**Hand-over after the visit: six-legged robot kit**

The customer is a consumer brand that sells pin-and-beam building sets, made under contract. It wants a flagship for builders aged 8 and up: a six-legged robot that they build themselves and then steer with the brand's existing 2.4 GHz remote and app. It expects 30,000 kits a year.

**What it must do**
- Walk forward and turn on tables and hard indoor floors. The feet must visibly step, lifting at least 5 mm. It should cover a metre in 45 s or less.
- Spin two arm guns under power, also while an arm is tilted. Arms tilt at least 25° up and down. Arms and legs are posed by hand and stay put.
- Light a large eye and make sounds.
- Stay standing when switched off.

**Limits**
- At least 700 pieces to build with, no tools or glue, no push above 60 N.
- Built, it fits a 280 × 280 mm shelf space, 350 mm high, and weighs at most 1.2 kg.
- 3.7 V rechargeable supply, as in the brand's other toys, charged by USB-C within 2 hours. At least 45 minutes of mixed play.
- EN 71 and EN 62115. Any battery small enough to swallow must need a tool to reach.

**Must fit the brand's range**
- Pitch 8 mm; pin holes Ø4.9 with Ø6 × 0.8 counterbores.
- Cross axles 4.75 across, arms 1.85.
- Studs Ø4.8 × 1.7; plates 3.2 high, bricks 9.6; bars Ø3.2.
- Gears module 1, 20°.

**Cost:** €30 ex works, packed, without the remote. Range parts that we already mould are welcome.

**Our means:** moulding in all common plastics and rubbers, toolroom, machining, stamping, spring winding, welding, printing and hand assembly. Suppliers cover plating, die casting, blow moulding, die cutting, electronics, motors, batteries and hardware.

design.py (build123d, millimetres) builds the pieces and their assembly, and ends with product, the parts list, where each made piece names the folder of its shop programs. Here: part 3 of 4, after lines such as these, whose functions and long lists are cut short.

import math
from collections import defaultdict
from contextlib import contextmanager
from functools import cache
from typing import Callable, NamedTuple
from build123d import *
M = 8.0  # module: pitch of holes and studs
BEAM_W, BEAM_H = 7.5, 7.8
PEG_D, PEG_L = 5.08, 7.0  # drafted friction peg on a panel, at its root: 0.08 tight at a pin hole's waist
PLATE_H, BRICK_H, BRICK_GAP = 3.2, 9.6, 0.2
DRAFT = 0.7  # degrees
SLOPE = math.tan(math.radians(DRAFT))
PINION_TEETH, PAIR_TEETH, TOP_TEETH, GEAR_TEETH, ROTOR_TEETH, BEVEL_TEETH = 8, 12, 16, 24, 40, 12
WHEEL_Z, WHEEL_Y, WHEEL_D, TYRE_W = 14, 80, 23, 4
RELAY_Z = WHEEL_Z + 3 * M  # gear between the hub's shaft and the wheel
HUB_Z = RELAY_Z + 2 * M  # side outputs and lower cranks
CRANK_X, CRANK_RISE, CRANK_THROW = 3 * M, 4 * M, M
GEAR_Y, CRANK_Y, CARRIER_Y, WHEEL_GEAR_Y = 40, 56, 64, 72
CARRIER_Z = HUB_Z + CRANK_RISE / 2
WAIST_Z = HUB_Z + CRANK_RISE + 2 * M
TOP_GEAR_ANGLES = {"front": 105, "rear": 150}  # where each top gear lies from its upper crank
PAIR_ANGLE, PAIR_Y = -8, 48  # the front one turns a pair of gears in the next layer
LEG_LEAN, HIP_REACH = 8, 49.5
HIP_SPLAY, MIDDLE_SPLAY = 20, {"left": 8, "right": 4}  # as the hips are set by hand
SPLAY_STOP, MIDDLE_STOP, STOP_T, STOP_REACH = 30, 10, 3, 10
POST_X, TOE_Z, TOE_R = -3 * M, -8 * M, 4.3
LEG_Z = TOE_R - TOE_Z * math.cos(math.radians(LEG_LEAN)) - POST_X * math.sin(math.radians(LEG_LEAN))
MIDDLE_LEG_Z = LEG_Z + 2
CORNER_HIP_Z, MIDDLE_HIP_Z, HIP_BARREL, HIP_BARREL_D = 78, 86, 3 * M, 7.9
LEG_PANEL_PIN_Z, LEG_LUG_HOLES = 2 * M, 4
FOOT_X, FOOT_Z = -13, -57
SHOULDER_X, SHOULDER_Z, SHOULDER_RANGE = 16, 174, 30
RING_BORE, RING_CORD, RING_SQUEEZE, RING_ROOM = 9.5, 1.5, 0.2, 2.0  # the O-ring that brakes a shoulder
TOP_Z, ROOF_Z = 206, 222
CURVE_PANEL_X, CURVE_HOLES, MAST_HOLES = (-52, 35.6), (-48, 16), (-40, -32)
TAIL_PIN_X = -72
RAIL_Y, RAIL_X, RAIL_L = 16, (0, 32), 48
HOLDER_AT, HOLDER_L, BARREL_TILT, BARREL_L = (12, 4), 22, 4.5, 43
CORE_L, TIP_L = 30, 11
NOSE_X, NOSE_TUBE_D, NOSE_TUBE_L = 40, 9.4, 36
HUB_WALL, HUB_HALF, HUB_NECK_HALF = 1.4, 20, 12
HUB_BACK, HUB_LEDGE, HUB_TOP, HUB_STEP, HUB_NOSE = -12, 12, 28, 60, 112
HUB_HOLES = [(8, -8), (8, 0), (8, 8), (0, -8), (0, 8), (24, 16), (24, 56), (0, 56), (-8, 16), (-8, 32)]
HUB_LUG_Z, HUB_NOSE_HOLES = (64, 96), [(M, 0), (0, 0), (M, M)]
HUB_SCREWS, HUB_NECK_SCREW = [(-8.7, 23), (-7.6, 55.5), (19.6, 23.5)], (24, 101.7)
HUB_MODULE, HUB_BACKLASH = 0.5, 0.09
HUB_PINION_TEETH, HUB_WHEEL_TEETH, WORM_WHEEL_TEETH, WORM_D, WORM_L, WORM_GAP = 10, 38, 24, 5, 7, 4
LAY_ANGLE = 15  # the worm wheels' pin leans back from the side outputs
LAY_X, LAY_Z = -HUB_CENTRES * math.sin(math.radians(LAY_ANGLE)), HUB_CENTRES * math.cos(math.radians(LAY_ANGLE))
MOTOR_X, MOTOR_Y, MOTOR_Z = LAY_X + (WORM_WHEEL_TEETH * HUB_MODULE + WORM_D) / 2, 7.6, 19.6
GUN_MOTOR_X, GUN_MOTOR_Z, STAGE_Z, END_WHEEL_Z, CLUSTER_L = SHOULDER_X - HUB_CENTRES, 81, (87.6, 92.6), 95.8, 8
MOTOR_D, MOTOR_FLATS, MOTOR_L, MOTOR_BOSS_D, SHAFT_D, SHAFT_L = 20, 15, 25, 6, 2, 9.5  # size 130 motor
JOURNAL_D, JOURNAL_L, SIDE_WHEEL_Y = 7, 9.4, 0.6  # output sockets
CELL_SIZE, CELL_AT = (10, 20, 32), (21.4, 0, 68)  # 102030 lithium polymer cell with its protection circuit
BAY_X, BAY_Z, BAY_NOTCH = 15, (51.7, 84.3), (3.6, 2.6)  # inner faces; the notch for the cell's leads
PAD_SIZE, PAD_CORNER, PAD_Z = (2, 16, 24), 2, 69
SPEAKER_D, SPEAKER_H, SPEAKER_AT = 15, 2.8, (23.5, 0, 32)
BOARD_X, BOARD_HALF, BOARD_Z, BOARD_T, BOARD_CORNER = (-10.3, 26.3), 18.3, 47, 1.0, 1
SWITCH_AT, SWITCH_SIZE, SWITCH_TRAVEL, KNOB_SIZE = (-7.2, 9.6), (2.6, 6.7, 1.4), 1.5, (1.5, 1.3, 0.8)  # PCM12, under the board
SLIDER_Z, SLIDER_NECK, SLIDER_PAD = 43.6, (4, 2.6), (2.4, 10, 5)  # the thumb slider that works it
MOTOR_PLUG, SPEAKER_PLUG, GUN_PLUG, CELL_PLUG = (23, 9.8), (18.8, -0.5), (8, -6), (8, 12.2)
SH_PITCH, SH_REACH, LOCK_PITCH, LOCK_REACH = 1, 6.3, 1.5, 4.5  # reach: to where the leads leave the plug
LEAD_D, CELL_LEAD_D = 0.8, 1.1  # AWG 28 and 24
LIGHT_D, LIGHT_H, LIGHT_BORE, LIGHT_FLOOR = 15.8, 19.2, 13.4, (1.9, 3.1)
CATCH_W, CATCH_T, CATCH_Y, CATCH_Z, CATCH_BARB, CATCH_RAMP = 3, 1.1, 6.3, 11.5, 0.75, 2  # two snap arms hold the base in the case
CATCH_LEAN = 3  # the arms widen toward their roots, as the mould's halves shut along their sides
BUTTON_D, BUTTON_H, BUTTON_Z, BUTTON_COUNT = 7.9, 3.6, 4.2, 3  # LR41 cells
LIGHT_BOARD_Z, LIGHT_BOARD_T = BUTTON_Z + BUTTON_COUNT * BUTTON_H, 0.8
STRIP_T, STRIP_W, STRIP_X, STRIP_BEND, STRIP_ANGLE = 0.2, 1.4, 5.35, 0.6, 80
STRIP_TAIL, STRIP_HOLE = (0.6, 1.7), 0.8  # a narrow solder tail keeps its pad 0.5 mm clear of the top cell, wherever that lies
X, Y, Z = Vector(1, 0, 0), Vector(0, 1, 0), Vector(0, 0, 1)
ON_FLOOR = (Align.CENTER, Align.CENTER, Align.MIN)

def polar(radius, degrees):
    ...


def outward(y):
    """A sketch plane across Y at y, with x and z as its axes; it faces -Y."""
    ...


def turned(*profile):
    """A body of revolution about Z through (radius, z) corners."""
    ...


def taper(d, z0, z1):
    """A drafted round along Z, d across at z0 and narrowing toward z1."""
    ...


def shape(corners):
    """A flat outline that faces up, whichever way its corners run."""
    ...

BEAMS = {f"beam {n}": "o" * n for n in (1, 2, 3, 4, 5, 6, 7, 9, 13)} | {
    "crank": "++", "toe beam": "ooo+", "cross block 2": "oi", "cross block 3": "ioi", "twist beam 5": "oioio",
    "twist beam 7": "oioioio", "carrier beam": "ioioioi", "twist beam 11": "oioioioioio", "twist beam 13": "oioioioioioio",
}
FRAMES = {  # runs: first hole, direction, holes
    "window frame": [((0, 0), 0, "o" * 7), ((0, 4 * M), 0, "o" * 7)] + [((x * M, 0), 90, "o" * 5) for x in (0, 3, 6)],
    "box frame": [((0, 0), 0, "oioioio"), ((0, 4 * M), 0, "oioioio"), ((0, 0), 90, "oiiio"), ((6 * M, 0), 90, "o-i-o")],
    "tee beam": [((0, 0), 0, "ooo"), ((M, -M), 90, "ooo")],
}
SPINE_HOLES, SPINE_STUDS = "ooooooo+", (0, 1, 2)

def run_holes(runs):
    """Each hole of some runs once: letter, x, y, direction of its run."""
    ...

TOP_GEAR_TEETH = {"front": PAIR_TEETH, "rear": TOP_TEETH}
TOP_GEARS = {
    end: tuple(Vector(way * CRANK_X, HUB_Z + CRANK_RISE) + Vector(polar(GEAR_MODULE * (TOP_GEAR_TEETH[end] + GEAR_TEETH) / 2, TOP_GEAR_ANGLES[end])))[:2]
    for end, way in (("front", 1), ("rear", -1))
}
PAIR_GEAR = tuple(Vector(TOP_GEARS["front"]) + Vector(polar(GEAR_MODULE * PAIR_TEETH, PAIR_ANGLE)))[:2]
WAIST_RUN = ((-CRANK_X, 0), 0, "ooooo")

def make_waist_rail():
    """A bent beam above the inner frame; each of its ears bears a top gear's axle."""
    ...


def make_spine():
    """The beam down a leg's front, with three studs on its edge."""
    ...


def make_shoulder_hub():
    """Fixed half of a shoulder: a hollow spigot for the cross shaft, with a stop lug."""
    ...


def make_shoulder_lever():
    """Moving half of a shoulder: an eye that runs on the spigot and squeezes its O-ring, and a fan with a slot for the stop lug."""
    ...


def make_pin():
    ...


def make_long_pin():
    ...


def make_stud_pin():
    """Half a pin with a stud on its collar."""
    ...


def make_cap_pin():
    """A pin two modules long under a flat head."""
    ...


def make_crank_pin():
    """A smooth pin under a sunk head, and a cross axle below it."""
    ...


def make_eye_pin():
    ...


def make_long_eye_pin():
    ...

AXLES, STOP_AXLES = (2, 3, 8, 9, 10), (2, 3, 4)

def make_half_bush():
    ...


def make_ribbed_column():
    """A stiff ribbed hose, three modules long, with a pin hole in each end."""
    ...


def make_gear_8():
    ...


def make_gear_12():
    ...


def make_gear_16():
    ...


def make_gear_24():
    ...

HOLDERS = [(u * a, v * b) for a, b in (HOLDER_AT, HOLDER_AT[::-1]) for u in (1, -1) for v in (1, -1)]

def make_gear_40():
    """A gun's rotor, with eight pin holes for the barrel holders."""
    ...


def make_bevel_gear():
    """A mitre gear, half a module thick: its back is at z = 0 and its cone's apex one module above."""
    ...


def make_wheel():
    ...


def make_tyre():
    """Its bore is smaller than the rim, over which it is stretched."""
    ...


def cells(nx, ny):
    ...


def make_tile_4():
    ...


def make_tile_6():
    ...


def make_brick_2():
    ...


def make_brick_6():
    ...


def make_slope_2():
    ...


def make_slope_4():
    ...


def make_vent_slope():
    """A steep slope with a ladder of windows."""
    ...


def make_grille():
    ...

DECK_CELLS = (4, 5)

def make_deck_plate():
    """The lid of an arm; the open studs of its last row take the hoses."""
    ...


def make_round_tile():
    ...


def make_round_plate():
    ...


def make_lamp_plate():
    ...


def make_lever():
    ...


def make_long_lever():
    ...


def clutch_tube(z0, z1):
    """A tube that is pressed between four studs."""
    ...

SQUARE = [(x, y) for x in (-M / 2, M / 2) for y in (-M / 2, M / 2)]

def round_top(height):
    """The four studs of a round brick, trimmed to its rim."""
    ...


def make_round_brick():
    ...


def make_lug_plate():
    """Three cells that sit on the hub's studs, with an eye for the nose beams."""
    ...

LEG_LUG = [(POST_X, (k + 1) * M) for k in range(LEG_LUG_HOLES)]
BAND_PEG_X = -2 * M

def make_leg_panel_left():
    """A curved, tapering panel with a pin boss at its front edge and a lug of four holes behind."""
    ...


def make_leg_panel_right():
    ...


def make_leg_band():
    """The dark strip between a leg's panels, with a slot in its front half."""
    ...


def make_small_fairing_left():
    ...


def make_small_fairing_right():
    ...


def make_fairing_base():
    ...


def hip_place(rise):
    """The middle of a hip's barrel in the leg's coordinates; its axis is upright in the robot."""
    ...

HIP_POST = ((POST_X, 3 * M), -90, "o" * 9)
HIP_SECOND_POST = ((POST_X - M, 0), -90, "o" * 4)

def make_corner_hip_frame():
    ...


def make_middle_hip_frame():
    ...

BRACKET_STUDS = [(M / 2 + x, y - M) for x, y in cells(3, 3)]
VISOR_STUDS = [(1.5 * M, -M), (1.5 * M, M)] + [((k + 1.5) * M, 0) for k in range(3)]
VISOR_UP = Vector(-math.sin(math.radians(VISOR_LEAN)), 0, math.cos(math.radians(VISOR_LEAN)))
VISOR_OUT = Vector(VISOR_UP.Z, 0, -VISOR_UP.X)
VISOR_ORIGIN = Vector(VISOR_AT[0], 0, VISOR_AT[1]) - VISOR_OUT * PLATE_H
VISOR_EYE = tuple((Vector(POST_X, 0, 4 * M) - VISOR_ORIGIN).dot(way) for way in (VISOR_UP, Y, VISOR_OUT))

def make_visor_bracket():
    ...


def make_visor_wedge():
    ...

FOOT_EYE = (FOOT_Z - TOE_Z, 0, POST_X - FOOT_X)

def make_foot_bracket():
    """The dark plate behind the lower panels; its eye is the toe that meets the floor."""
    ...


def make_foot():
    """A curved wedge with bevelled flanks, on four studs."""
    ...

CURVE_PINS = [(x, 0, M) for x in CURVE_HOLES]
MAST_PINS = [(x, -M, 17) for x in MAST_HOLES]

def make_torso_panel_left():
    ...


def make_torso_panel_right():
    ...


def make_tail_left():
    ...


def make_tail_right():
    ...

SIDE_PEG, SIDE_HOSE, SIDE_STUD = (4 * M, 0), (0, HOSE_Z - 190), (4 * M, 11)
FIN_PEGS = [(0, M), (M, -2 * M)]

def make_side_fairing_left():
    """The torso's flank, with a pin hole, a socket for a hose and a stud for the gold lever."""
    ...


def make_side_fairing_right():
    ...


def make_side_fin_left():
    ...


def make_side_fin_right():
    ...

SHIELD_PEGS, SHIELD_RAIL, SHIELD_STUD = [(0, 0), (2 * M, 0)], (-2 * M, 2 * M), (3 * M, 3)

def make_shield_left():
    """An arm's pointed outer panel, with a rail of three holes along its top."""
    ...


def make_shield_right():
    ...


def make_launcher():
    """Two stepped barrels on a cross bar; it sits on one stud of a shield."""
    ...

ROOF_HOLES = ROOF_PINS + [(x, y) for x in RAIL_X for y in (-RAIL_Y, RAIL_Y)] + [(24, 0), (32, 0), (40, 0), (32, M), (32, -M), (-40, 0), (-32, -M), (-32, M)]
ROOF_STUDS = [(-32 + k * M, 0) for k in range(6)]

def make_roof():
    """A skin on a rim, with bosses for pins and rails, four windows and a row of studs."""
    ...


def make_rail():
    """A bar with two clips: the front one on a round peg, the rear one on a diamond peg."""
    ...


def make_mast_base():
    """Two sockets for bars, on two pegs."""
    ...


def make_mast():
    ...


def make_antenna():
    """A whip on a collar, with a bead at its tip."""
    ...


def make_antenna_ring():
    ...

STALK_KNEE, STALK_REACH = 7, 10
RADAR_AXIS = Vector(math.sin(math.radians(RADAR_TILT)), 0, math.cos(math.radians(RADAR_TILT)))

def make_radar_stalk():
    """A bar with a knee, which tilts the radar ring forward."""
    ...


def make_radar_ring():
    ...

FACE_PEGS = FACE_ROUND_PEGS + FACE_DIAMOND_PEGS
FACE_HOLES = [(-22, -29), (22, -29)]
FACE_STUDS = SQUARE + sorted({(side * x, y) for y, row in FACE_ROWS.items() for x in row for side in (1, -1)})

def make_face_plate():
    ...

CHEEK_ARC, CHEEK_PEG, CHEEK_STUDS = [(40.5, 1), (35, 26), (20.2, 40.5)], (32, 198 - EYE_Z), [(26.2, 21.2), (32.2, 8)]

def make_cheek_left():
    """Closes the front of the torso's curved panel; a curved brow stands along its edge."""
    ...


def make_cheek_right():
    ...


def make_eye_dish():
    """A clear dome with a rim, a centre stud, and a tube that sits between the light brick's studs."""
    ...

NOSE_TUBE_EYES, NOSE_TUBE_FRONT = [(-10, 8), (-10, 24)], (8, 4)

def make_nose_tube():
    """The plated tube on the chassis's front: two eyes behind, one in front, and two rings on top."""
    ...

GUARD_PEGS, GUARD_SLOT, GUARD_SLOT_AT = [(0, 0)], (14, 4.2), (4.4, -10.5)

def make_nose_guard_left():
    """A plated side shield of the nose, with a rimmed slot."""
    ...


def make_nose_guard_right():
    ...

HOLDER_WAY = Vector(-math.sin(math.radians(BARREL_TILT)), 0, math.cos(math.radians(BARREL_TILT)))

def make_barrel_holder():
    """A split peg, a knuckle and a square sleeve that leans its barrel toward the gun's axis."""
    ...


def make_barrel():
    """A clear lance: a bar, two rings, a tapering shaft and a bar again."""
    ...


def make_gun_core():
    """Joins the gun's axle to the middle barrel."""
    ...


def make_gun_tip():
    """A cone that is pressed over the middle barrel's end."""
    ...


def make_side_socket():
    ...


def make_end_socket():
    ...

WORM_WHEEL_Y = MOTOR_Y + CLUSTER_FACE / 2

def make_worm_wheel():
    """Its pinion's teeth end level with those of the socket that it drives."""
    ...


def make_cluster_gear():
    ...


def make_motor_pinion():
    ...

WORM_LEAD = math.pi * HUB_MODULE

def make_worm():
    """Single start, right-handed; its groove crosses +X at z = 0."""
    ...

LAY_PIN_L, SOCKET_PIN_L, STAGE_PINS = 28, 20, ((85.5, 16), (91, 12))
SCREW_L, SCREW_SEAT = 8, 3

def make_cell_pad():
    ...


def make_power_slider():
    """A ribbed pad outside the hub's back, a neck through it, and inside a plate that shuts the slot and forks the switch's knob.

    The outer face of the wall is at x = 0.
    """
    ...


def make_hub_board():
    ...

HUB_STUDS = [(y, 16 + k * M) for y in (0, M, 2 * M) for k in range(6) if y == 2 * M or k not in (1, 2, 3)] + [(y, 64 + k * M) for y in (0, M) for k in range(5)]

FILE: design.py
# ======================================================================== light brick


def catch_windows():
    with BuildPart() as windows:
        with BuildSketch(outward(LIGHT_D / 2)):
            with Locations((0, CATCH_Z - 0.1)):
                Rectangle(CATCH_W + 0.5, CATCH_RAMP + 0.5, align=(Align.CENTER, Align.MIN))
        extrude(amount=LIGHT_D / 2 - CATCH_Y + 0.2)
        mirror(about=Plane.XZ)
    return windows.part


def make_light_case():
    """A clear round brick; three ribs under its top hold the board down, and two windows take the base's catches."""
    foot, ceiling = LIGHT_FLOOR[0], LIGHT_H - 1.2
    with BuildPart() as part:
        add(taper(LIGHT_D, foot, LIGHT_H))
        add(taper(LIGHT_BORE, foot, ceiling), mode=Mode.SUBTRACT)
        with BuildSketch(Plane.XY.offset(LIGHT_BOARD_Z + LIGHT_BOARD_T)):
            with PolarLocations(LIGHT_BORE / 2 - 0.3, 3, 60):
                Rectangle(1.6, 1.2)
        extrude(amount=ceiling - LIGHT_BOARD_Z - LIGHT_BOARD_T)
        add(round_top(LIGHT_H))
        add(catch_windows(), mode=Mode.SUBTRACT)
    return part.part


def catch_span():
    """The room between the leaning sides of the snap arms."""
    sides = lambda z: [(way * (CATCH_W / 2 + (CATCH_Z - z) * math.tan(math.radians(CATCH_LEAN))), z) for way in (-1, 1)]
    with BuildPart() as span:
        with BuildSketch(Plane.XZ):
            add(shape(sides(0) + sides(LIGHT_H)[::-1]))
        extrude(amount=2 * M, both=True)
    return span.part


def make_light_base():
    """The floor of the light brick. It comes out, for new cells, when both catches are pressed in with a point."""
    z0, z1 = LIGHT_FLOOR
    back, tip, lean = CATCH_Y - CATCH_T, CATCH_Z + CATCH_RAMP, (CATCH_Z + CATCH_RAMP - z1) * SLOPE
    with BuildPart() as arms:
        with BuildSketch(Plane.YZ):
            Polygon((back - lean, z1), (CATCH_Y, z1), (CATCH_Y, CATCH_Z), (CATCH_Y + CATCH_BARB, CATCH_Z), (CATCH_Y + CATCH_BARB, CATCH_Z + 0.3), (CATCH_Y, tip), (back, tip), align=None)
            mirror(about=Plane.YZ)
        extrude(amount=CATCH_W, both=True)
        add(catch_span(), mode=Mode.INTERSECT)
    with BuildPart() as part:
        add(taper(LIGHT_BORE - 0.15, z0, z1))
        with Locations((0, CATCH_Y + 1, 0), (0, -CATCH_Y - 1, 0)):
            Box(M, 2, M, mode=Mode.SUBTRACT)
        add(clutch_tube(0, z0))
        with BuildSketch(Plane.XY.offset(z1)):  # fingers round the cells
            with PolarLocations(BUTTON_D / 2 + 0.85, 4, 45):
                Rectangle(1.6, 2)
        extrude(amount=LIGHT_BOARD_Z - z1, taper=DRAFT)
        add(arms.part)
    return part.part


def make_button_cell():
    r = BUTTON_D / 2
    return turned((0, 0), (r - 1, 0), (r - 1, 0.3), (r, 0.6), (r, BUTTON_H), (0, BUTTON_H))


LIGHT_BOARD_D = LIGHT_BORE - 0.5


def make_light_board():
    with BuildPart() as part:
        Cylinder(LIGHT_BOARD_D / 2, LIGHT_BOARD_T, align=ON_FLOOR)
        with Locations((STRIP_X, 0)):
            Cylinder(STRIP_HOLE / 2, LIGHT_BOARD_T, align=ON_FLOOR, mode=Mode.SUBTRACT)
    return part.part


STRIP_TOP, STRIP_LEAF = LIGHT_BOARD_Z + LIGHT_BOARD_T + 0.6, 5.2
STRIP_KNEE = LIGHT_FLOOR[1] + STRIP_BEND + STRIP_T


def make_contact_strip():
    """Runs from the board down beside the cells; its leaf springs against the lowest one."""
    r, turn = STRIP_BEND + STRIP_T / 2, 180 - STRIP_ANGLE
    on_bend = lambda a: (STRIP_X - r + polar(r, -a)[0], STRIP_KNEE + polar(r, -a)[1])
    tip = tuple(a + b for a, b in zip(on_bend(turn), polar(STRIP_LEAF, -90 - turn)))
    with BuildPart() as part:
        with BuildSketch(Plane.XZ):
            with BuildLine():
                Line((STRIP_X, STRIP_TOP), on_bend(0))
                ThreePointArc(on_bend(0), on_bend(turn / 2), on_bend(turn))
                Line(on_bend(turn), tip)
            trace(line_width=STRIP_T)
        extrude(amount=STRIP_W / 2, both=True)
        with BuildSketch(Plane.YZ.offset(STRIP_X)):
            with Locations((0, STRIP_TOP)):
                Rectangle(STRIP_W, 2 * STRIP_TAIL[1])
                Rectangle(STRIP_TAIL[0], 2 * STRIP_TAIL[1], mode=Mode.SUBTRACT)
        extrude(amount=STRIP_T, both=True, mode=Mode.SUBTRACT)
    return part.part


# ======================================================================== the kit's elements and how they connect


class Element(NamedTuple):
    """One mould's shape. A plug that runs through a socket of its kind holds there."""

    make: Callable
    material: str = "ABS"
    sockets: list = []  # kind, point
    plugs: list = []  # kind, from, to
    mirror: tuple = ("y", 0)  # its own mirror plane, or its twin of the other hand


POM, PA6 = "acetal (POM)", "PA6"
ORIGIN = (0, 0, 0)


def spots(kind, points, z=0):
    return [(kind, (*p, z)[:3]) for p in points]


def stud_plugs(points, z):
    return [("stud", (*p, z), (*p, z)) for p in points]


def shank(kind, z0, z1, x=0, y=0):
    return [(kind, (x, y, z0), (x, y, z1))]


def side_pegs(points, y):
    return [("pin", (x, y, z), (x, y - PEG_L, z)) for x, z in points]


def run_sockets(runs):
    return [("axle" if letter == "+" else "pin", (x, y, 0)) for letter, x, y, _ in run_holes(runs)]


def block(make, nx, ny, height, top, material="ABS"):
    return Element(make, material, spots("stud", cells(nx, ny)), stud_plugs(top, height), ("y", (ny - 1) * M / 2))


def hip_sockets(rise, corner):
    posts = [("pin", (x, 0, z)) for _, x, z, _ in run_holes([HIP_POST] + [HIP_SECOND_POST] * corner)]
    return posts + [("pin", tuple((hip_place(rise) * Pos(0, 0, z)).position)) for z in (-M, M)]


def hands(name, left, right, sockets=(), plugs=()):
    flip = lambda p: (p[0], -p[1], p[2])
    return {
        f"{name} left": Element(left, "ABS", list(sockets), list(plugs), ("twin", f"{name} right")),
        f"{name} right": Element(right, "ABS", [(k, flip(p)) for k, p in sockets], [(k, flip(p), flip(q)) for k, p, q in plugs], ("twin", f"{name} left")),
    }


def maker(name):
    return globals()["make_" + name.replace(" ", "_")]


ONE_STUD, ONE_CROSS, ONE_HOLE = spots("stud", [ORIGIN]), spots("axle", [ORIGIN]), spots("pin", [ORIGIN])
BAR_FOOT = shank("bar", -4.5, 0)
ELEMENTS = {
    **{name: Element(maker(name), sockets=run_sockets([((0, 0), 0, letters)])) for name, letters in BEAMS.items()},
    **{name: Element(maker(name), sockets=run_sockets(runs), mirror=("z", 0)) for name, runs in FRAMES.items()},
    **{f"axle {n}": Element(maker(f"axle {n}"), POM, plugs=shank("axle", 0, n * M)) for n in AXLES},
    **{f"stop axle {n}": Element(maker(f"stop axle {n}"), POM, plugs=shank("axle", 0, n * M)) for n in STOP_AXLES},
    "spine": Element(make_spine, "ABS", run_sockets([((0, 0), 0, SPINE_HOLES)]), stud_plugs([(k * M, M / 2) for k in SPINE_STUDS], 0), ("z", 0)),
    "waist rail": Element(make_waist_rail, sockets=run_sockets([WAIST_RUN]), mirror=("z", 0)),
    "shoulder hub": Element(make_shoulder_hub, sockets=spots("pin", [(-M, 0), (2 * M, 0)])),
    "shoulder lever": Element(make_shoulder_lever, sockets=spots("pin", [(-2 * M, 0), (-4 * M, 0)])),
    "pin": Element(make_pin, POM, plugs=shank("pin", -M, M)),
    "long pin": Element(make_long_pin, POM, plugs=shank("pin", -M, 2 * M)),
    "stud pin": Element(make_stud_pin, POM, plugs=shank("pin", -M, 0) + stud_plugs([(0, 0)], 0)),
    "cap pin": Element(make_cap_pin, POM, plugs=shank("pin", -2 * M, 0)),
    "crank pin": Element(make_crank_pin, POM, plugs=shank("axle", -M, 0)),
    "eye pin": Element(make_eye_pin, POM, ONE_HOLE, [("pin", (M / 2, 0, 0), (1.5 * M, 0, 0))]),
    "long eye pin": Element(make_long_eye_pin, POM, ONE_HOLE, [("pin", (M / 2, 0, 0), (2.5 * M, 0, 0))]),
    "half bush": Element(make_half_bush, POM, ONE_CROSS),
    "ribbed column": Element(make_ribbed_column, "TPE", spots("pin", [(0, 0, M / 2), (0, 0, 2.5 * M)])),
    "gear 8": Element(make_gear_8, PA6, ONE_CROSS),
    "gear 12": Element(make_gear_12, PA6, ONE_CROSS),
    "gear 16": Element(make_gear_16, POM, ONE_CROSS),
    "gear 24": Element(make_gear_24, POM, ONE_CROSS),
    "gear 40": Element(make_gear_40, POM, ONE_CROSS + spots("pin", HOLDERS)),
    "bevel gear": Element(make_bevel_gear, PA6, spots("axle", [(0, 0, M / 4)])),
    "wheel": Element(make_wheel, POM, ONE_CROSS, shank("rim", 0, 0)),
    "tyre": Element(make_tyre, "TPE", spots("rim", [ORIGIN])),
    "tile 4": block(make_tile_4, 4, 1, PLATE_H, [], "PC"),
    "tile 6": block(make_tile_6, 6, 1, PLATE_H, []),
    "grille": block(make_grille, 2, 1, PLATE_H, []),
    "brick 2": block(make_brick_2, 2, 1, BRICK_H, cells(2, 1)),
    "brick 6": block(make_brick_6, 3, 2, BRICK_H, cells(3, 2)),
    "slope 2": block(make_slope_2, 2, 1, 2 * BRICK_H, cells(1, 1)),
    "slope 4": block(make_slope_4, 2, 2, 2 * BRICK_H, cells(1, 2)),
    "vent slope": block(make_vent_slope, 2, 1, 2 * BRICK_H, []),
    "deck plate": block(make_deck_plate, *DECK_CELLS, PLATE_H, cells(*DECK_CELLS))._replace(mirror=("x", (DECK_CELLS[0] - 1) * M / 2)),
    "lug plate": Element(make_lug_plate, sockets=ONE_STUD + spots("pin", [(0, 0, NOSE_X - HUB_TOP)])),
    "round tile": Element(make_round_tile, sockets=ONE_STUD),
    "round plate": Element(make_round_plate, sockets=ONE_STUD),
    "lamp plate": Element(make_lamp_plate, sockets=ONE_STUD),
    "lever": Element(make_lever, sockets=ONE_STUD),
    "long lever": Element(make_long_lever, sockets=ONE_STUD),
    "launcher": Element(make_launcher, sockets=ONE_STUD),

    "round brick": Element(make_round_brick, "ABS", spots("stud", SQUARE), stud_plugs(SQUARE, BRICK_H)),
    "light base": Element(make_light_base, "PC", spots("stud", SQUARE)),
    "light case": Element(make_light_case, "PC", plugs=stud_plugs(SQUARE, LIGHT_H)),
    "eye dish": Element(make_eye_dish, "PC", spots("stud", SQUARE)),
    **hands("leg panel", make_leg_panel_left, make_leg_panel_right, spots("pin", [(x, M, z) for x, z in [(0, LEG_PANEL_PIN_Z), *LEG_LUG]])),
    **hands("small fairing", make_small_fairing_left, make_small_fairing_right, plugs=side_pegs([(POST_X, 2 * M)], 1.5 * M)),
    "fairing base": Element(make_fairing_base, plugs=side_pegs([(POST_X - M, 0)], 1.5 * M), mirror=("z", 0)),
    "leg band": Element(make_leg_band, plugs=side_pegs([(BAND_PEG_X, 0)], 1.5 * M), mirror=("z", 0)),
    "corner hip frame": Element(make_corner_hip_frame, sockets=hip_sockets(CORNER_HIP_Z - LEG_Z, True)),
    "middle hip frame": Element(make_middle_hip_frame, sockets=hip_sockets(MIDDLE_HIP_Z - MIDDLE_LEG_Z, False)),
    "visor bracket": Element(make_visor_bracket, "ABS", spots("pin", [VISOR_EYE]), stud_plugs(BRACKET_STUDS, 0)),
    "visor wedge": Element(make_visor_wedge, "ABS", spots("stud", BRACKET_STUDS[3:]), stud_plugs(VISOR_STUDS, PLATE_H)),
    "foot bracket": Element(make_foot_bracket, "ABS", spots("axle", [FOOT_EYE]), stud_plugs(SQUARE, 0)),
    "foot": Element(make_foot, sockets=spots("stud", SQUARE)),
    **hands("torso panel", make_torso_panel_left, make_torso_panel_right, spots("pin", CURVE_PINS + MAST_PINS)),
    **hands("tail", make_tail_left, make_tail_right, spots("pin", [(0, 0, M)]), shank("pin", M / 2, M / 2 - PEG_L, 2 * M)),
    **hands("side fairing", make_side_fairing_left, make_side_fairing_right, ONE_HOLE, side_pegs([SIDE_PEG], -M / 2) + stud_plugs([(SIDE_STUD[0], 6)], SIDE_STUD[1])),
    **hands("side fin", make_side_fin_left, make_side_fin_right, plugs=side_pegs(FIN_PEGS, -M / 2)),
    **hands("shield", make_shield_left, make_shield_right, plugs=side_pegs(SHIELD_PEGS, M / 2) + stud_plugs([(SHIELD_STUD[0], 6.2)], SHIELD_STUD[1])),
    **hands("cheek", make_cheek_left, make_cheek_right, plugs=shank("pin", -M, -M - PEG_L, *CHEEK_PEG) + stud_plugs(CHEEK_STUDS, 0)),
    **hands("nose guard", make_nose_guard_left, make_nose_guard_right, plugs=side_pegs(GUARD_PEGS, M / 2)),
    "nose tube": Element(make_nose_tube, sockets=spots("pin", [(x, 0, z) for x, z in (*NOSE_TUBE_EYES, NOSE_TUBE_FRONT)])),
    "face plate": Element(make_face_plate, "ABS", spots("pin", FACE_HOLES, -M / 2), stud_plugs(FACE_STUDS, 0) + [shank("pin", -M, -M - PEG_L, *p)[0] for p in FACE_PEGS]),
    "roof": Element(make_roof, "ABS", spots("pin", ROOF_HOLES), stud_plugs(ROOF_STUDS, BEAM_H / 2)),
    "rail": Element(make_rail, plugs=[shank("pin", 0, -PEG_L, x)[0] for x in RAIL_X]),
    "mast base": Element(make_mast_base, "ABS", spots("bar", [(0, 0), (M, 0)], 3), shank("pin", 0, -PEG_L) + shank("pin", 0, -PEG_L, M)),
    "mast": Element(make_mast, plugs=BAR_FOOT),
    "antenna": Element(make_antenna, plugs=shank("bar", -4.5, 6)),
    "antenna ring": Element(make_antenna_ring, sockets=spots("bar", [(0, 0, 3)])),
    "radar stalk": Element(make_radar_stalk, plugs=BAR_FOOT + [("bar", (0, 0, STALK_KNEE), tuple(Z * STALK_KNEE + RADAR_AXIS * STALK_REACH))]),
    "radar ring": Element(make_radar_ring, "ABS", spots("bar", [(0, 0, 2)]), stud_plugs([(0, 0)], 4.9)),
    "barrel holder": Element(make_barrel_holder, "ABS", spots("bar", [tuple(HOLDER_WAY * (HOLDER_L - 2))]), shank("pin", 0, -PEG_L)),
    "barrel": Element(make_barrel, "PC", plugs=shank("bar", -4.5, BARREL_L)),
    "gun core": Element(make_gun_core, sockets=spots("axle", [(0, 0, M / 2)]) + spots("bar", [(0, 0, CORE_L - 2)])),
    "gun tip": Element(make_gun_tip, sockets=spots("bar", [(0, 0, TIP_L - 1)])),
    **{
        f"hub shell {hand}": Element(maker(f"hub shell {hand}"), "ABS", spots("pin", [(x, side * 2 * M, z) for x, z in HUB_HOLES + [(0, z) for z in HUB_LUG_Z]]), [("stud", (HUB_TOP, 0, z), (HUB_TOP, 0, z)) for y, z in HUB_STUDS if y == 0])
        for hand, side in (("left", 1), ("right", -1))
    },
    "side socket": Element(make_side_socket, POM, spots("axle", [(0, 0, HUB_HALF - SIDE_WHEEL_Y - M / 2)])),
    "end socket": Element(make_end_socket, POM, spots("axle", [(0, 0, HUB_NOSE - END_WHEEL_Z - M / 2)])),
    "worm": Element(make_worm, POM),
    "worm wheel": Element(make_worm_wheel, PA6),
    "cluster gear": Element(make_cluster_gear, PA6),
    "motor pinion": Element(make_motor_pinion, POM),
    "power slider": Element(make_power_slider),
    "cell pad": Element(make_cell_pad, "foam"),
    "hub board": Element(make_hub_board, "FR4"),
    "light board": Element(make_light_board, "FR4"),
    "contact strip": Element(make_contact_strip, "phosphor bronze"),
}
MOTOR = "brushed motor size 130, 3.7 V, 10000 rpm, 1.5 A stalled, with knurled shaft, noise capacitor, PTC and leads with JST SH plug"
SWITCH = "slide switch PCM12, 6 V 0.3 A"
BOUGHT = {
    "motor": {"bought": MOTOR, "grams": 11, "finish": "zinc steel"},
    "motor rotor": {"bought": MOTOR, "grams": 6, "finish": "steel"},
    "lay pin": {"bought": f"ISO2338 2x{LAY_PIN_L}"},
    "socket pin": {"bought": f"ISO2338 2x{SOCKET_PIN_L}"},
    "first stage pin": {"bought": f"ISO2338 2x{STAGE_PINS[0][1]}"},
    "second stage pin": {"bought": f"ISO2338 2x{STAGE_PINS[1][1]}"},
    "hub screw": {"bought": f"TAPPING 2x{SCREW_L}"},
    "cell": {"bought": "lithium polymer cell 102030, 3.7 V 600 mAh 3 A, with protection circuit, 10k NTC thermistor and AWG 24 leads with Molex Pico-Lock 1.5 plug", "grams": 13, "finish": "aluminium"},
    "speaker": {"bought": "speaker 15 mm, 32 ohm 0.25 W, with leads and three-way JST SH plug", "grams": 1.5, "finish": "black plastic"},
    "switch case": {"bought": SWITCH, "grams": 0.08, "finish": "steel"},
    "switch knob": {"bought": SWITCH, "grams": 0.01, "finish": "black plastic"},
    "friction ring": {"bought": f"ORING {RING_BORE}x{RING_CORD}"},
    "button cell": {"bought": "button cell LR41 1.5 V", "grams": 0.6, "finish": "steel"},
}
ELEMENTS |= {name: Element(maker(name), "bought") for name in BOUGHT}
COLOURS = {
    "White": "#dcdcdc plastic", "Grey": "#a4a5a7 plastic", "Dark": "#58595c plastic", "Black": "#1c1c1d plastic", "Blue": "#1668b4 plastic",
    "Tan": "#cdb691 plastic", "Orange": "#f07c10 plastic", "Natural": "#f1eee4 plastic", "Gold": "gold", "Silver": "chrome",
    "Aqua": "#0086c3 clear plastic", "Cobalt": "#0040ff clear plastic", "Green": "#1d6b3a plastic", "Bronze": "bronze",
}


# ======================================================================== building the model, step by step


class Frame(NamedTuple):
    """Axes to build in; unlike a Plane, they may be mirrored."""

    origin: Vector = Vector()
    x: Vector = X
    y: Vector = Y
    z: Vector = Z

    def way(self, v):
        a, b, c = v
        return self.x * a + self.y * b + self.z * c

    def point(self, p):
        return self.origin + self.way(p)

    def inner(self, at, x, y, z):
        return Frame(self.point(at), self.way(x), self.way(y), self.way(z))


def listed(vector):
    return [round(v, 4) + 0.0 for v in vector]


class Model:
    """Keeps each copy's place and body, and the order in which they are put together."""

    def __init__(self):
        self.frame, self.body_name, self.steps = Frame(), "chassis", []
        self.places, self.bodies = defaultdict(list), defaultdict(list, chassis=[])
        self.pieces, self.plugs, self.sockets = {}, [], []
        self.joins, self.joints, self.couples, self.followers = [], [], [], []
        self.loops, self.stops, self.drives, self.cables = [], [], [], []

    @contextmanager
    def axes(self, at=ORIGIN, x=X, y=Y, z=Z):
        outer, self.frame = self.frame, self.frame.inner(at, x, y, z)
        yield
        self.frame = outer

    @contextmanager
    def body(self, name):
        outer, self.body_name = self.body_name, name
        yield
        self.body_name = outer

    @contextmanager
    def aside(self, name, come, travel=40):
        """What is put inside this is built apart, and then fitted as one."""
        outer, self.steps = self.steps, []
        yield
        outer += [{"group": name, "steps": self.steps}, {"put": ["@" + name], "from": listed(self.frame.way(come)), "travel": travel}]
        self.steps = outer

    def place(self, piece, at, x, z):
        colour, _, kind = piece.partition(" ") if piece.split()[0] in COLOURS else ("", "", piece.lower())
        frame, (plane, where) = self.frame.inner(at, x, z.cross(x), z), ELEMENTS[kind].mirror
        if frame.x.cross(frame.y).dot(frame.z) < 0:
            if plane == "twin":
                kind, piece, frame = where, f"{colour} {where}", frame._replace(y=-frame.y)
            else:
                frame = frame._replace(origin=frame.origin + getattr(frame, plane) * 2 * where, **{plane: -getattr(frame, plane)})
        element = ELEMENTS[kind]
        self.places[piece].append(Plane(frame.origin, frame.x, frame.z).location)
        self.pieces[piece] = (kind, colour)
        copy = f"{piece}-{len(self.places[piece])}"
        self.bodies[self.body_name].append(copy)
        self.sockets += [(copy, self.body_name, k, tuple(frame.point(p))) for k, p in element.sockets]
        self.plugs += [(copy, self.body_name, k, tuple(frame.point(p)), tuple(frame.point(q))) for k, p, q in element.plugs]
        return copy

    def step(self, copies, come, travel):
        if not self.steps:
            self.steps.append({"put": copies})
        elif isinstance(come, list):
            self.steps.append({"put": copies, "path": [listed(self.frame.way(move)) for move in come]})
        else:
            self.steps.append({"put": copies, "from": listed(self.frame.way(come)), "travel": travel})

    def put(self, piece, at, x=X, z=Z, come=None, travel=26):
        """Fits a piece with its own x and z along these ways. It comes from its z side, unless told otherwise."""
        copy = self.place(piece, at, x, z)
        self.step([copy], z if come is None else come, travel)
        return copy

    def pins(self, piece, way, *holes):
        """Pushes a pin into each of these holes, so that it stands out along way."""
        copies = [self.place(piece, Vector(hole) + way * (M / 2), Z if abs(way.Z) < 0.5 else X, way) for hole in holes]
        self.step(copies, way, 26)
        return copies

    def through(self, piece, way, *holes):
        """Pushes a long pin's long end through each of these holes, so that it stands out on both sides."""
        copies = [self.place(piece, Vector(hole) - way * (M / 2), Z if abs(way.Z) < 0.5 else X, way) for hole in holes]
        self.step(copies, -way, 26)

    def hinge(self, name, on, at, axis, **more):
        """A joint that moves the body of its own name; axis is in the robot's frame."""
        self.joints.append({"name": name, "type": "hinge", "on": on, "moves": name, "at": listed(self.frame.point(at)), "axis": listed(axis), **more})

    def mesh(self, follower, driver, ratio, *between):
        self.couples.append({"follows": follower, "drive": driver, "ratio": ratio, "between": list(between)})

    def cable(self, d, finish, *points):
        self.cables.append({"d": d, "finish": finish, "through": [[body, listed(self.frame.point(p)), listed(self.frame.way(way))] for body, p, way in points]})

    def press_fits(self):
        found = {
            tuple(sorted((a, b))): None
            for a, body, kind, p, q in self.plugs
            for b, other, same, c in self.sockets
            if kind == same and body == other and a != b and math.dist(p, c) + math.dist(c, q) < math.dist(p, q) + (0.3 if kind == "stud" else 0.01)
        }
        return [[a, b, "press"] for a, b in found]


kit = Model()
put, pins, through = kit.put, kit.pins, kit.through
SIDES = {"left": 1, "right": -1}
ENDS = {"front": 1, "rear": -1}
STANCE = {
    **{f"{hand} {end} hip": (SPLAY_STOP - HIP_SPLAY) * side * way for hand, side in SIDES.items() for end, way in ENDS.items()},
    **{f"{hand} middle hip": -6 * side for hand, side in SIDES.items()},
    **{f"{hand} shoulder": -SHOULDER_RANGE for hand in SIDES},
}


def turned_to(degrees, u=X, v=Z):
    a, b = polar(1, degrees)
    return u * a + v * b


def meshing(angle, teeth, other_teeth, toward):
    """The angle of a gear that lies in the direction toward from one that stands at angle."""
    return toward + 180 + 180 / other_teeth - (angle - toward) * teeth / other_teeth


def fit_motor(name, at, x, pinion, pinion_z, pinion_x, come):
    with kit.aside(name, come):
        case = put("Motor", at, x)
        with kit.body(name):
            rotor = kit.place("Motor rotor", at, x, Z)
            kit.steps[-1]["put"].append(rotor)
            gear = put(pinion, (at[0], at[1], pinion_z), pinion_x, Z)
    kit.joins.append([rotor, gear, "press"])
    kit.hinge(name, "chassis", at, Z)
    return case, rotor, gear


def build_side_gearbox(hand, side):
    """Motor, worm, worm wheel and output socket of one side; all go into the right shell from the left."""
    lay_angle = meshing(0, HUB_WHEEL_TEETH, HUB_PINION_TEETH, 90 + LAY_ANGLE)
    tooth = 360 / WORM_WHEEL_TEETH
    tooth_z = LAY_Z + math.radians((lay_angle + tooth / 2) % tooth - tooth / 2) * WORM_WHEEL_TEETH * HUB_MODULE / 2
    made = {}
    for item in ("wheel", "motor", "socket")[::-side]:
        if item == "wheel":
            with kit.body(f"{hand} worm wheel"):
                made[item] = put("Natural worm wheel", (LAY_X, side * WORM_WHEEL_Y, LAY_Z), turned_to(lay_angle), -side * Y, Y)
        elif item == "motor":
            with kit.axes((MOTOR_X, side * MOTOR_Y, MOTOR_Z), X, -Y, -Z):
                worm_angle = -360 * (MOTOR_Z - WORM_GAP - tooth_z) / WORM_LEAD + 180
                made[item] = fit_motor(f"{hand} motor", ORIGIN, X, "Natural worm", WORM_GAP, turned_to(worm_angle, X, Y), -Y)
        else:
            with kit.body(f"{hand} drive"):
                made[item] = put("Orange side socket", (0, side * SIDE_WHEEL_Y, 0), X, side * Y, Y)
                if hand == "right":
                    put("Socket pin", (0, -SOCKET_PIN_L / 2, 0), X, Y)
    case, rotor, worm = made["motor"]
    kit.hinge(f"{hand} drive", "chassis", (0, side * HUB_HALF, 0), Y)
    kit.hinge(f"{hand} worm wheel", "chassis", (LAY_X, side * MOTOR_Y, LAY_Z), Y)
    kit.mesh(f"{hand} worm wheel", f"{hand} drive", -HUB_WHEEL_TEETH / HUB_PINION_TEETH, made["wheel"], made["socket"])
    kit.mesh(f"{hand} motor", f"{hand} worm wheel", WORM_WHEEL_TEETH, worm, made["wheel"])
    # The bridge limits the motor to 0.83 A, 2.2 mN m, down to 3.3 V; 91:1 at 35% (friction 0.15, greased) gives the peak.
    # Lifting a side takes 0.031 N m at most, with dry pins and idlers: 0.44 A, for a moment of each step. The speed is without load.
    kit.drives.append({"joint": f"{hand} drive", "by": [case, rotor], "rated": 0.035, "peak": 0.07, "speed": 660})


def build_end_gearbox():
    """Three spur stages from the third motor to the socket in the hub's nose."""
    # They are meshed in an assembly nest, which lays them into their half seats together
    second = meshing(0, HUB_WHEEL_TEETH, HUB_PINION_TEETH, 180)
    first = meshing(second, HUB_WHEEL_TEETH, HUB_PINION_TEETH, 0)
    pinion_angle = meshing(first, HUB_WHEEL_TEETH, HUB_PINION_TEETH, 180)
    with kit.aside("end gearbox", Y):
        put("First stage pin", (SHOULDER_X, 0, STAGE_PINS[0][0]))
        with kit.body("first stage"):
            first_gear = put("Natural cluster gear", (SHOULDER_X, 0, STAGE_Z[0]), turned_to(first, X, Y))
        with kit.body("second stage"):
            second_gear = put("Natural cluster gear", (GUN_MOTOR_X, 0, STAGE_Z[1]), turned_to(second, X, Y))
        put("Second stage pin", (GUN_MOTOR_X, 0, STAGE_PINS[1][0]))
        with kit.body("gun drive"):
            socket = put("Orange end socket", (SHOULDER_X, 0, END_WHEEL_Z))
        case, rotor, pinion = fit_motor("gun motor", (GUN_MOTOR_X, 0, GUN_MOTOR_Z), Y, "Natural motor pinion", STAGE_Z[0] - 2, turned_to(pinion_angle, X, Y), -Z)
    ratio = -HUB_WHEEL_TEETH / HUB_PINION_TEETH
    kit.hinge("gun drive", "chassis", (SHOULDER_X, 0, HUB_NOSE), Z)
    kit.hinge("second stage", "chassis", (GUN_MOTOR_X, 0, STAGE_Z[1]), Z)
    kit.hinge("first stage", "chassis", (SHOULDER_X, 0, STAGE_Z[0]), Z)
    kit.mesh("second stage", "gun drive", ratio, second_gear, socket)
    kit.mesh("first stage", "second stage", ratio, first_gear, second_gear)
    kit.mesh("gun motor", "first stage", ratio, pinion, first_gear)
    # The bridge limits the motor to 0.68 A, 1.7 mN m; 55:1 at 73% gives the peak. The speed is without load.
    kit.drives.append({"joint": "gun drive", "by": [case, rotor], "rated": 0.03, "peak": 0.068, "speed": 1080})


def build_hub_board():
    """The board with its slide switch, which is on as drawn, and the slider on the switch's knob."""
    on = Y * SWITCH_TRAVEL / 2
    with kit.aside("hub board", Y):
        board = put("Green hub board", (0, 0, BOARD_Z))
        case = put("Switch case", (*SWITCH_AT, BOARD_Z), come=-Z)
        with kit.body("power switch"):
            knob = kit.place("Switch knob", Vector(*SWITCH_AT, BOARD_Z) + on, X, Z)
            kit.steps[-1]["put"].append(knob)
            put("Orange power slider", Vector(HUB_BACK, 0, SLIDER_Z) + on, come=-Z)
    kit.joins.append([case, board, "solder"])
    kit.hinge("power switch", "chassis", (*SWITCH_AT, BOARD_Z), Y, type="slide", range=[-SWITCH_TRAVEL, 0], holds_by=[knob, case])
    kit.stops += [{"joint": "power switch", "at": end, "between": [knob, case]} for end in (-SWITCH_TRAVEL, 0)]


def lay_leads():
    """Motors, speaker and cell come with leads and plugs. Each is plugged in once the board stands in the open right shell."""

    def lead(colour, *points, d=LEAD_D):
        kit.cable(d, f"{colour} rubber", *[("chassis", at, way) for at, way in points])

    under, top = BOARD_Z - SH_REACH, BOARD_Z + BOARD_T
    for colour, off in (("red", SH_PITCH / 2), ("black", -SH_PITCH / 2)):
        for side in SIDES.values():
            start, (x, y) = (MOTOR_X + MOTOR_D / 2, side * MOTOR_Y + off, MOTOR_Z + MOTOR_L - 1.2), (MOTOR_PLUG[0], side * MOTOR_PLUG[1] + off)
            lead(colour, (start, X), ((x - 5, y, under), -Z), ((x - 2.5, y, under - 2.5), X), ((x, y, under), Z))
        lead(colour, ((SPEAKER_AT[0], off, SPEAKER_AT[2] + 5.4), -X), ((SPEAKER_PLUG[0], SPEAKER_PLUG[1] + 2 * off, under), Z))
        x, y = GUN_PLUG[0] - 4.4, GUN_PLUG[1] + off
        lead(colour, ((x - 5, y, GUN_MOTOR_Z - MOTOR_L), -Z), ((x, y, top + 1.8), X))
    for k, colour in enumerate(("red", "white", "black")):
        start = (CELL_AT[0] - CELL_SIZE[0] / 2, (k - 1) * CELL_LEAD_D, BAY_Z[0] + 1.5)
        x, y = CELL_PLUG[0] + (k - 1) * LOCK_PITCH, CELL_PLUG[1] - LOCK_REACH
        lead(colour, (start, -X), ((BAY_X - 2, *start[1:]), -X), ((x, y, top + 1.1), Y), d=CELL_LEAD_D)


def build_hub():
    """The hub stands on its wide end, with its studs forward and its slider and charging socket to the rear.

    Its worms, gears and pins get 0.5 g of silicone grease before the left shell goes on.
    """
    with kit.axes((0, 0, HUB_Z)):
        shell = put("Dark hub shell right", ORIGIN)
        kit.joins.append([put("Lay pin", (LAY_X, -LAY_PIN_L / 2, LAY_Z), X, Y), shell, "press"])
        build_side_gearbox("right", -1)
        build_side_gearbox("left", 1)
        build_end_gearbox()
        put("Speaker", SPEAKER_AT, Y, X, Y)
        build_hub_board()
        with kit.aside("cell", Y):
            cell = put("Cell", CELL_AT)
            pad = put("Black cell pad", (CELL_AT[0] - CELL_SIZE[0] / 2, 0, PAD_Z), Y, -X)
        kit.joins.append([pad, cell, "glue"])
        lay_leads()
        put("Dark hub shell left", ORIGIN, come=Y)
        for x, z in (*HUB_SCREWS, HUB_NECK_SCREW):
            put("Hub screw", (x, SCREW_SEAT, z), X, Y)


def build_torso_side(hand, side):  # the waist is rigid, and a cross shaft drives each gun
    """Posts, side beams, fairings, shoulder hub and cross shaft of one side."""
    z = SHOULDER_Z
    with kit.aside(f"{hand} torso side", Y):
        put("Black beam 5", (0, 16, z), X, Y)
        pins("Blue long pin", Y, (0, 16, z), (24, 16, z))
        put("Black beam 13", (0, 24, 110), Z, Y)
        put("Grey beam 13", (24, 24, 110), Z, Y)
        pins("Black pin", -Y, (24, 24, 126), (24, 24, TOP_Z))
        put("White beam 5", (16, 16, 126), X, Y, -Y)
        put("White twist beam 13", (TAIL_PIN_X, 16, TOP_Z), X, Y, -Y)
        pins("Black pin", Y, (32, 16, 126), *[(x, 16, TOP_Z) for x in (-40, -24, 8)])
        put("White twist beam 11", (32, 24, 126), Z, Y)
        put("Grey window frame", (-56, 24, TOP_Z), X, Y)
        put("White beam 2", (8, 24, TOP_Z), X, Y)
        pins("Blue long pin", Y, (32, 24, z))
        pins("Black pin", Y, (-16, 24, z), (-24, 24, z), (-8, 24, 190), *[(x, 24, level) for x in (0, 24) for level in (142, 158)])
        pins("Blue pin", Y, (32, 24, 190))
        pins("Grey pin", Y, (-32, 24, 190), (-32, 24, 198))
        with kit.aside(f"{hand} waist column", Y):
            put("Dark beam 5", (0, 32, 142), X, Y)
            put("Black eye pin", (8, 24, 142), Y, Z, -Y)
            pins("Black pin", -Z, (8, 24, 142))
            put("Grey ribbed column", (8, 24, 114), come=-Z)
            with kit.aside(f"{hand} column foot", -Z):
                put("Black eye pin", (8, 24, 102), Y, Z)
                pins("Blue long pin", Z, (8, 24, 102))
        put("White beam 7", (-16, 32, 158), X, Y)
        put("White beam 9", (-32, 32, z), X, Y)
        put("White cross block 3", (32, 32, 182), Z, Y)
        put("White tee beam", (-40, 32, 198), X, Y)
        pins("Grey stud pin", Y, (-32, 32, TOP_Z))
        for x in (*CURVE_HOLES, TAIL_PIN_X + 2 * M):
            put("White eye pin", (x, 32, TOP_Z), -Y, Z, Y)
        with kit.aside(f"{hand} tail eye", Y):
            put("White long eye pin", (TAIL_PIN_X, 32, TOP_Z), -Y, Z)
            put("White beam 1", (TAIL_PIN_X, 24, TOP_Z), X, Y, -Y)
        put("White side fairing left", (-8, 32, 190), come=Y)
        put("Gold lever", (-8 + SIDE_STUD[0], 38, 190 + SIDE_STUD[1]), -X, Y)
        put("White side fin left", (-56, 32, 190), come=Y)
        pins("Black pin", Y, (8, 32, z))
        hub = put("Black shoulder hub", (SHOULDER_X, 40, z), X, Y)
        ring = put("Friction ring", (SHOULDER_X, 40 + (BEAM_H + RING_CORD) / 2 + 0.3, z), X, Y)
        kit.joins.append([ring, hub, "press"])
        with kit.body(f"{hand} cross shaft"):
            gap = turned_to(180 / BEVEL_TEETH)
            put("Black axle 9", (SHOULDER_X, M / 2 + 0.1, z), gap, Y, travel=75)
            put("Grey half bush", (SHOULDER_X, 10, z), gap, Y, -Y)
            bevel = put("Tan bevel gear", (SHOULDER_X, M, z), gap, -Y)
    kit.hinge(f"{hand} cross shaft", "chassis", (SHOULDER_X, 32, z), Y)
    return hub, ring, bevel


def build_gear_side(hand, side):  # the idlers, and how the cranks are coupled and phased
    """Frames, crank gears, wheel train and cranks of one side; returns the beams that its legs hang on."""
    gap_8, gap_24 = turned_to(180 / PINION_TEETH), turned_to(180 / GEAR_TEETH)
    down = PINION_TEETH / GEAR_TEETH
    cranks = {f"{hand} {end} {level} crank": (way * CRANK_X, z) for end, way in ENDS.items() for level, z in (("lower", HUB_Z), ("upper", HUB_Z + CRANK_RISE))}
    idlers = {f"{hand} {end} {level} idler": at for end, way in ENDS.items() for level, at in (("lower", (way * M, HUB_Z)), ("upper", (way * CRANK_X, CARRIER_Z)))}
    drive, relay, wheel, pair, gears = f"{hand} drive", f"{hand} relay", f"{hand} wheel", f"{hand} pair gear", {}
    with kit.aside(f"{hand} inner frame", Y):
        put("Grey window frame", (-CRANK_X, 32, HUB_Z + CRANK_RISE), X, Y)
        for name, (x, z) in cranks.items():
            with kit.body(name):
                put("Tan stop axle 4", (x, 28.1, z), X, Y, -Y, 34)
    with kit.aside(f"{hand} waist rail", Y):
        put("White waist rail", (0, 32, WAIST_Z), X, -Y, Y)
        phases = {end: meshing(0, GEAR_TEETH, teeth, TOP_GEAR_ANGLES[end]) for end, teeth in TOP_GEAR_TEETH.items()}
        for end, (x, z) in TOP_GEARS.items():  # the gears on top of the chassis turn with the cranks for the look of it
            name, phase = f"{hand} {end} top gear", turned_to(phases[end])
            with kit.body(name):
                put("Tan stop axle 3" if end == "front" else "Grey stop axle 2", (x, 28.1, z), phase, Y, -Y)
                gears[name] = put("Grey gear 12" if end == "front" else "Dark gear 16", (x, GEAR_Y, z), phase, Y)
            kit.hinge(name, "chassis", (x, GEAR_Y, z), Y)
        with kit.body(pair):
            phases["pair"] = meshing(phases["front"], PAIR_TEETH, PAIR_TEETH, PAIR_ANGLE)
            put("Tan stop axle 3", (PAIR_GEAR[0], 28.1, PAIR_GEAR[1]), turned_to(phases["pair"]), Y, -Y)
            put("Grey half bush", (PAIR_GEAR[0], GEAR_Y - M / 4, PAIR_GEAR[1]), turned_to(phases["pair"]), Y)
        pins("Black pin", -Y, (-24, 32, 102), (-8, 32, 102))
        put("White twist beam 5", (-40, 24, 102), X, Y, -Y)
        pins("Black pin", Z, (-32, 24, 102), (-16, 24, 102))
        put("Black beam 5", (-40, 24, 110))
    put("Blue eye pin", (0, 32, 110), Z, Y)
    pins("Blue long pin", Y, (0, 32, 70), (0, 32, 86), (8, 32, 86), (0, 32, 102))
    with kit.body(drive):
        put("Black axle 8", (0, HUB_HALF - M + 0.1, HUB_Z), X, Y, travel=45)
        gears[drive] = put("Black gear 8", (0, GEAR_Y, HUB_Z), X, Y, travel=45)
    for name, (x, z) in cranks.items():
        with kit.body(name):
            gears[name] = put("Grey gear 24", (x, GEAR_Y, z), X, Y)
        kit.hinge(name, "chassis", (x, GEAR_Y, z), Y)
    for name, (x, z) in idlers.items():
        with kit.body(name), kit.aside(name, Y):
            put("Grey axle 3", (x, 28.1, z), gap_8, Y)
            gears[name] = put("Black gear 8", (x, GEAR_Y, z), gap_8, Y)
        kit.hinge(name, "chassis", (x, GEAR_Y, z), Y)
    meshed = []
    for name, (x, z), phase in ((pair, PAIR_GEAR, phases["pair"]), (f"{hand} front top gear", TOP_GEARS["front"], phases["front"])):
        with kit.body(name):
            meshed.append(put("Grey gear 12", (x, PAIR_Y, z), turned_to(phase), Y))
    kit.hinge(pair, "chassis", (PAIR_GEAR[0], PAIR_Y, PAIR_GEAR[1]), Y)
    kit.mesh(pair, f"{hand} front top gear", -1, *meshed)
    put("Black beam 6", (0, GEAR_Y, 70), Z, Y)
    pins("Blue long pin", Y, (0, GEAR_Y, 110))
    put("Black window frame", (-CRANK_X, 48, HUB_Z + CRANK_RISE), X, Y, travel=34)
    put("Black cross block 3", (-M, 48, WAIST_Z), X, Y)
    put("Blue eye pin", (0, 48, 110), Z, Y)
    pins("Blue long pin", Y, (0, 48, 62))
    pins("Black pin", Y, (0, 48, 78))
    with kit.aside(f"{hand} wheel strut", Y):
        posts = {"middle": put("Black beam 13", (0, 56, WHEEL_Z), Z, Y)}
        with kit.body(relay):
            put("Tan stop axle 3", (0, 52.1, RELAY_Z), gap_24, Y, -Y)
        with kit.body(wheel):
            put("Tan stop axle 4", (0, 52.1, WHEEL_Z), X, Y, -Y, 34)
    pins("Black pin", Y, (0, 56, 22), (0, 56, 46))
    put("Black beam 7", (0, 64, WHEEL_Z), Z, Y)
    with kit.body(drive):
        pinion = put("Black gear 8", (0, WHEEL_GEAR_Y, HUB_Z), X, Y)
    with kit.body(relay):
        gears[relay] = put("Grey gear 24", (0, WHEEL_GEAR_Y, RELAY_Z), gap_24, Y)
    with kit.body(wheel):
        gears[wheel] = put("Grey gear 24", (0, WHEEL_GEAR_Y, WHEEL_Z), X, Y)
        with kit.aside(wheel, Y):
            put("Grey wheel", (0, WHEEL_Y, WHEEL_Z), X, Y)
            put("Black tyre", (0, WHEEL_Y, WHEEL_Z), X, Y)
    kit.hinge(relay, "chassis", (0, 60, RELAY_Z), Y)
    kit.hinge(wheel, "chassis", (0, 60, WHEEL_Z), Y)
    kit.mesh(relay, drive, -down, gears[relay], pinion)
    kit.mesh(wheel, relay, -1, gears[wheel], gears[relay])
    pins("Blue pin", Z, (-8, 48, 102), (8, 48, 102))
    put("White beam 1", (-8, 48, 110))
    put("Black beam 1", (8, 48, 110))
    put("Black beam 3", (0, 32, 118), Y, Z, [Z * 9, Y * 30])
    for end, way in ENDS.items():
        train = [drive] + [f"{hand} {end} {level} {what}" for level in ("lower", "upper") for what in ("idler", "crank")]
        for driver, follower, ratio in zip(train, train[1:], (-1, -down, -1 / down, -down)):
            kit.mesh(follower, driver, ratio, gears[follower], gears[driver])
        kit.mesh(f"{hand} {end} top gear", train[-1], -GEAR_TEETH / TOP_GEAR_TEETH[end], gears[f"{hand} {end} top gear"], gears[train[-1]])
        pin_x, carrier = way * CRANK_X + side * CRANK_THROW, f"{hand} {end} carrier"
        for name in train[2::2]:
            x, z = cranks[name]
            with kit.body(name):
                put("Black crank", (x, CRANK_Y, z), side * X, Y)
        with kit.aside(carrier, Y):
            with kit.body(carrier):
                posts[end] = put("Black carrier beam", (pin_x, CARRIER_Y, CARRIER_Z - 3 * M), Z, Y)
            for name in train[2::2]:
                with kit.body(name):
                    pins("Tan crank pin", Y, (pin_x, CRANK_Y, cranks[name][1]))
        kit.hinge(carrier, train[2], (pin_x, CARRIER_Y, HUB_Z), Y)
        kit.loops.append({"between": [carrier, train[4]], "at": listed(kit.frame.point((pin_x, CARRIER_Y, HUB_Z + CRANK_RISE))), "axis": listed(Y)})
    return posts


def build_leg_flank(corner):
    """What lies beside a leg's backbone: band link, upper and lower panel, and toe beam."""
    put("Black beam 4", (POST_X, M, 0), X, Y)
    put("White leg panel left", ORIGIN, come=Y)
    with kit.axes(z=-Z):
        put("White leg panel left", ORIGIN, come=Y)
    put("White toe beam", (POST_X, M, TOE_Z + 3 * M), -Z, Y)
    if corner:
        put("White beam 5", (POST_X - M, M, M), -Z, Y)


def build_leg_trim(corner):
    put("Dark leg band", ORIGIN, come=Y)
    pins("Black pin", Y, (POST_X, M, -2 * M))
    pins("Blue pin", Y, (POST_X, M, -4 * M), (POST_X, M, -6 * M))
    put("White twist beam 7", (POST_X, 2 * M, 0), -Z, Y)
    if corner:
        put("White fairing base", (0, 0, M), come=Y)
        put("Black small fairing left", ORIGIN, come=Y)

def build_leg(name, hip, heading, height, corner):
    """One leg, leaning outward from its hip; returns its backbone."""
    out, across = turned_to(heading, X, Y), turned_to(heading + 90, X, Y)
    with kit.body(name), kit.axes(Vector(hip) + out * HIP_REACH + Z * height, turned_to(LEG_LEAN, out, Z), across, turned_to(LEG_LEAN + 90, out, Z)):
        backbone = put("Black corner hip frame" if corner else "Black middle hip frame", ORIGIN)
        through("Blue long pin", Y, *[(POST_X, 0, k * M) for k in (3, 1, 0, -1, -3, -5)], *[(POST_X - M, 0, z) for z in (0, -2 * M)] * corner)
        build_leg_flank(corner)
        pins("Blue long pin", -Y, (0, M, LEG_PANEL_PIN_Z), (0, M, 0), (POST_X, M, 4 * M))
        pins("Black long pin", -Y, (0, M, -LEG_PANEL_PIN_Z))
        put("Black axle 3", (POST_X, 0.1 - 1.5 * M, TOE_Z), X, Y, -Y)
        with kit.aside(f"{name} spine", -Y):
            put("White spine", (0, 0, 2 * M), -Z, -Y)
            put("Black grille", (M / 2, 0, 2 * M), -Z, X)
            put("Silver lever", (M / 2, 0, 0), -Z, X)
        with kit.aside(f"{name} visor", -Y), kit.axes(VISOR_ORIGIN, VISOR_UP, -Y, VISOR_OUT):
            put("White visor bracket", ORIGIN)
            put("Dark visor wedge", ORIGIN)
            put("Aqua tile 4", (M / 2, 0, PLATE_H))
            for y in (-M, M):
                put("Gold round tile", (1.5 * M, y, PLATE_H))
        with kit.aside(f"{name} foot", -Y):
            put("Dark foot bracket", (FOOT_X, 0, FOOT_Z), -Z, X)
            put("White foot", (FOOT_X, 0, FOOT_Z), -Z, X)
        with kit.axes(y=-Y):
            build_leg_flank(corner)
            build_leg_trim(corner)
        build_leg_trim(corner)
    return backbone


def hip_joint(name, on, hip, level, ends, pin, backbone, post):
    kit.hinge(name, on, (*hip, level), Z, range=sorted(ends), holds_by=[pin, backbone])
    kit.stops += [{"joint": name, "at": end, "between": [backbone, post]} for end in ends]


def build_legs(hand, side, posts):
    for end, way in ENDS.items():
        name, carrier = f"{hand} {end} hip", f"{hand} {end} carrier"
        carrier_x = way * CRANK_X + side * CRANK_THROW
        hip, low, high = (carrier_x + way * M, CARRIER_Y + M), CORNER_HIP_Z - 2 * M, CORNER_HIP_Z + 2 * M
        with kit.body(carrier):
            pins("Blue pin", way * X, (carrier_x, CARRIER_Y, low), (carrier_x, CARRIER_Y, high))
            with kit.aside(f"{hand} {end} leg", way * X):
                backbone = build_leg(name, hip, 90 - way * (90 - HIP_SPLAY), LEG_Z, True)
                pin, = pins("Black long pin", -Z, (*hip, low + M))
                put("Black cross block 2", (*hip, low), -Y, Z, -Z)
                put("Black beam 1", (*hip, low - M), come=-Z)
                with kit.aside(f"{name} knuckle", Z):
                    put("Black cross block 2", (*hip, high), -Y, Z)
                    put("White cap pin", (*hip, high + M / 2))
        hip_joint(name, carrier, hip, CORNER_HIP_Z, [side * way * (splay - HIP_SPLAY) for splay in (0, SPLAY_STOP)], pin, backbone, posts[end])
    name, hip = f"{hand} middle hip", (0, CARRIER_Y)
    with kit.aside(f"{hand} middle leg", Y):
        backbone = build_leg(name, hip, 90 + MIDDLE_SPLAY[hand], MIDDLE_LEG_Z, False)
        for way in (-1, 1):
            pin, = pins("Black pin", way * Z, (*hip, MIDDLE_HIP_Z + way * M))
            put("Black eye pin", (*hip, MIDDLE_HIP_Z + way * 2 * M), -Y, Z, way * Z)
    hip_joint(name, "chassis", hip, MIDDLE_HIP_Z, [side * (splay - MIDDLE_SPLAY[hand]) for splay in (-MIDDLE_STOP, MIDDLE_STOP)], pin, backbone, posts["middle"])


def build_gun(name):
    """The rotor with its eight leaning barrels and the middle one; drawn along z from the rotor's face."""
    with kit.aside(name, Z, 80):
        put("White gear 40", (0, 0, -M / 2))
        for x, y in HOLDERS:
            out = Vector(x, y).normalized()
            way = out * HOLDER_WAY.X + Z * HOLDER_WAY.Z
            put("Black barrel holder", (x, y, 0), out, Z, travel=10)
            put("Aqua barrel", Vector(x, y) + way * HOLDER_L, Z.cross(out), way, travel=8)
    with kit.aside(f"{name} core", Z, 80):
        put("Grey gun core", ORIGIN)
        put("Aqua barrel", (0, 0, CORE_L))
        put("Gold gun tip", (0, 0, CORE_L + BARREL_L - 5 - TIP_L))
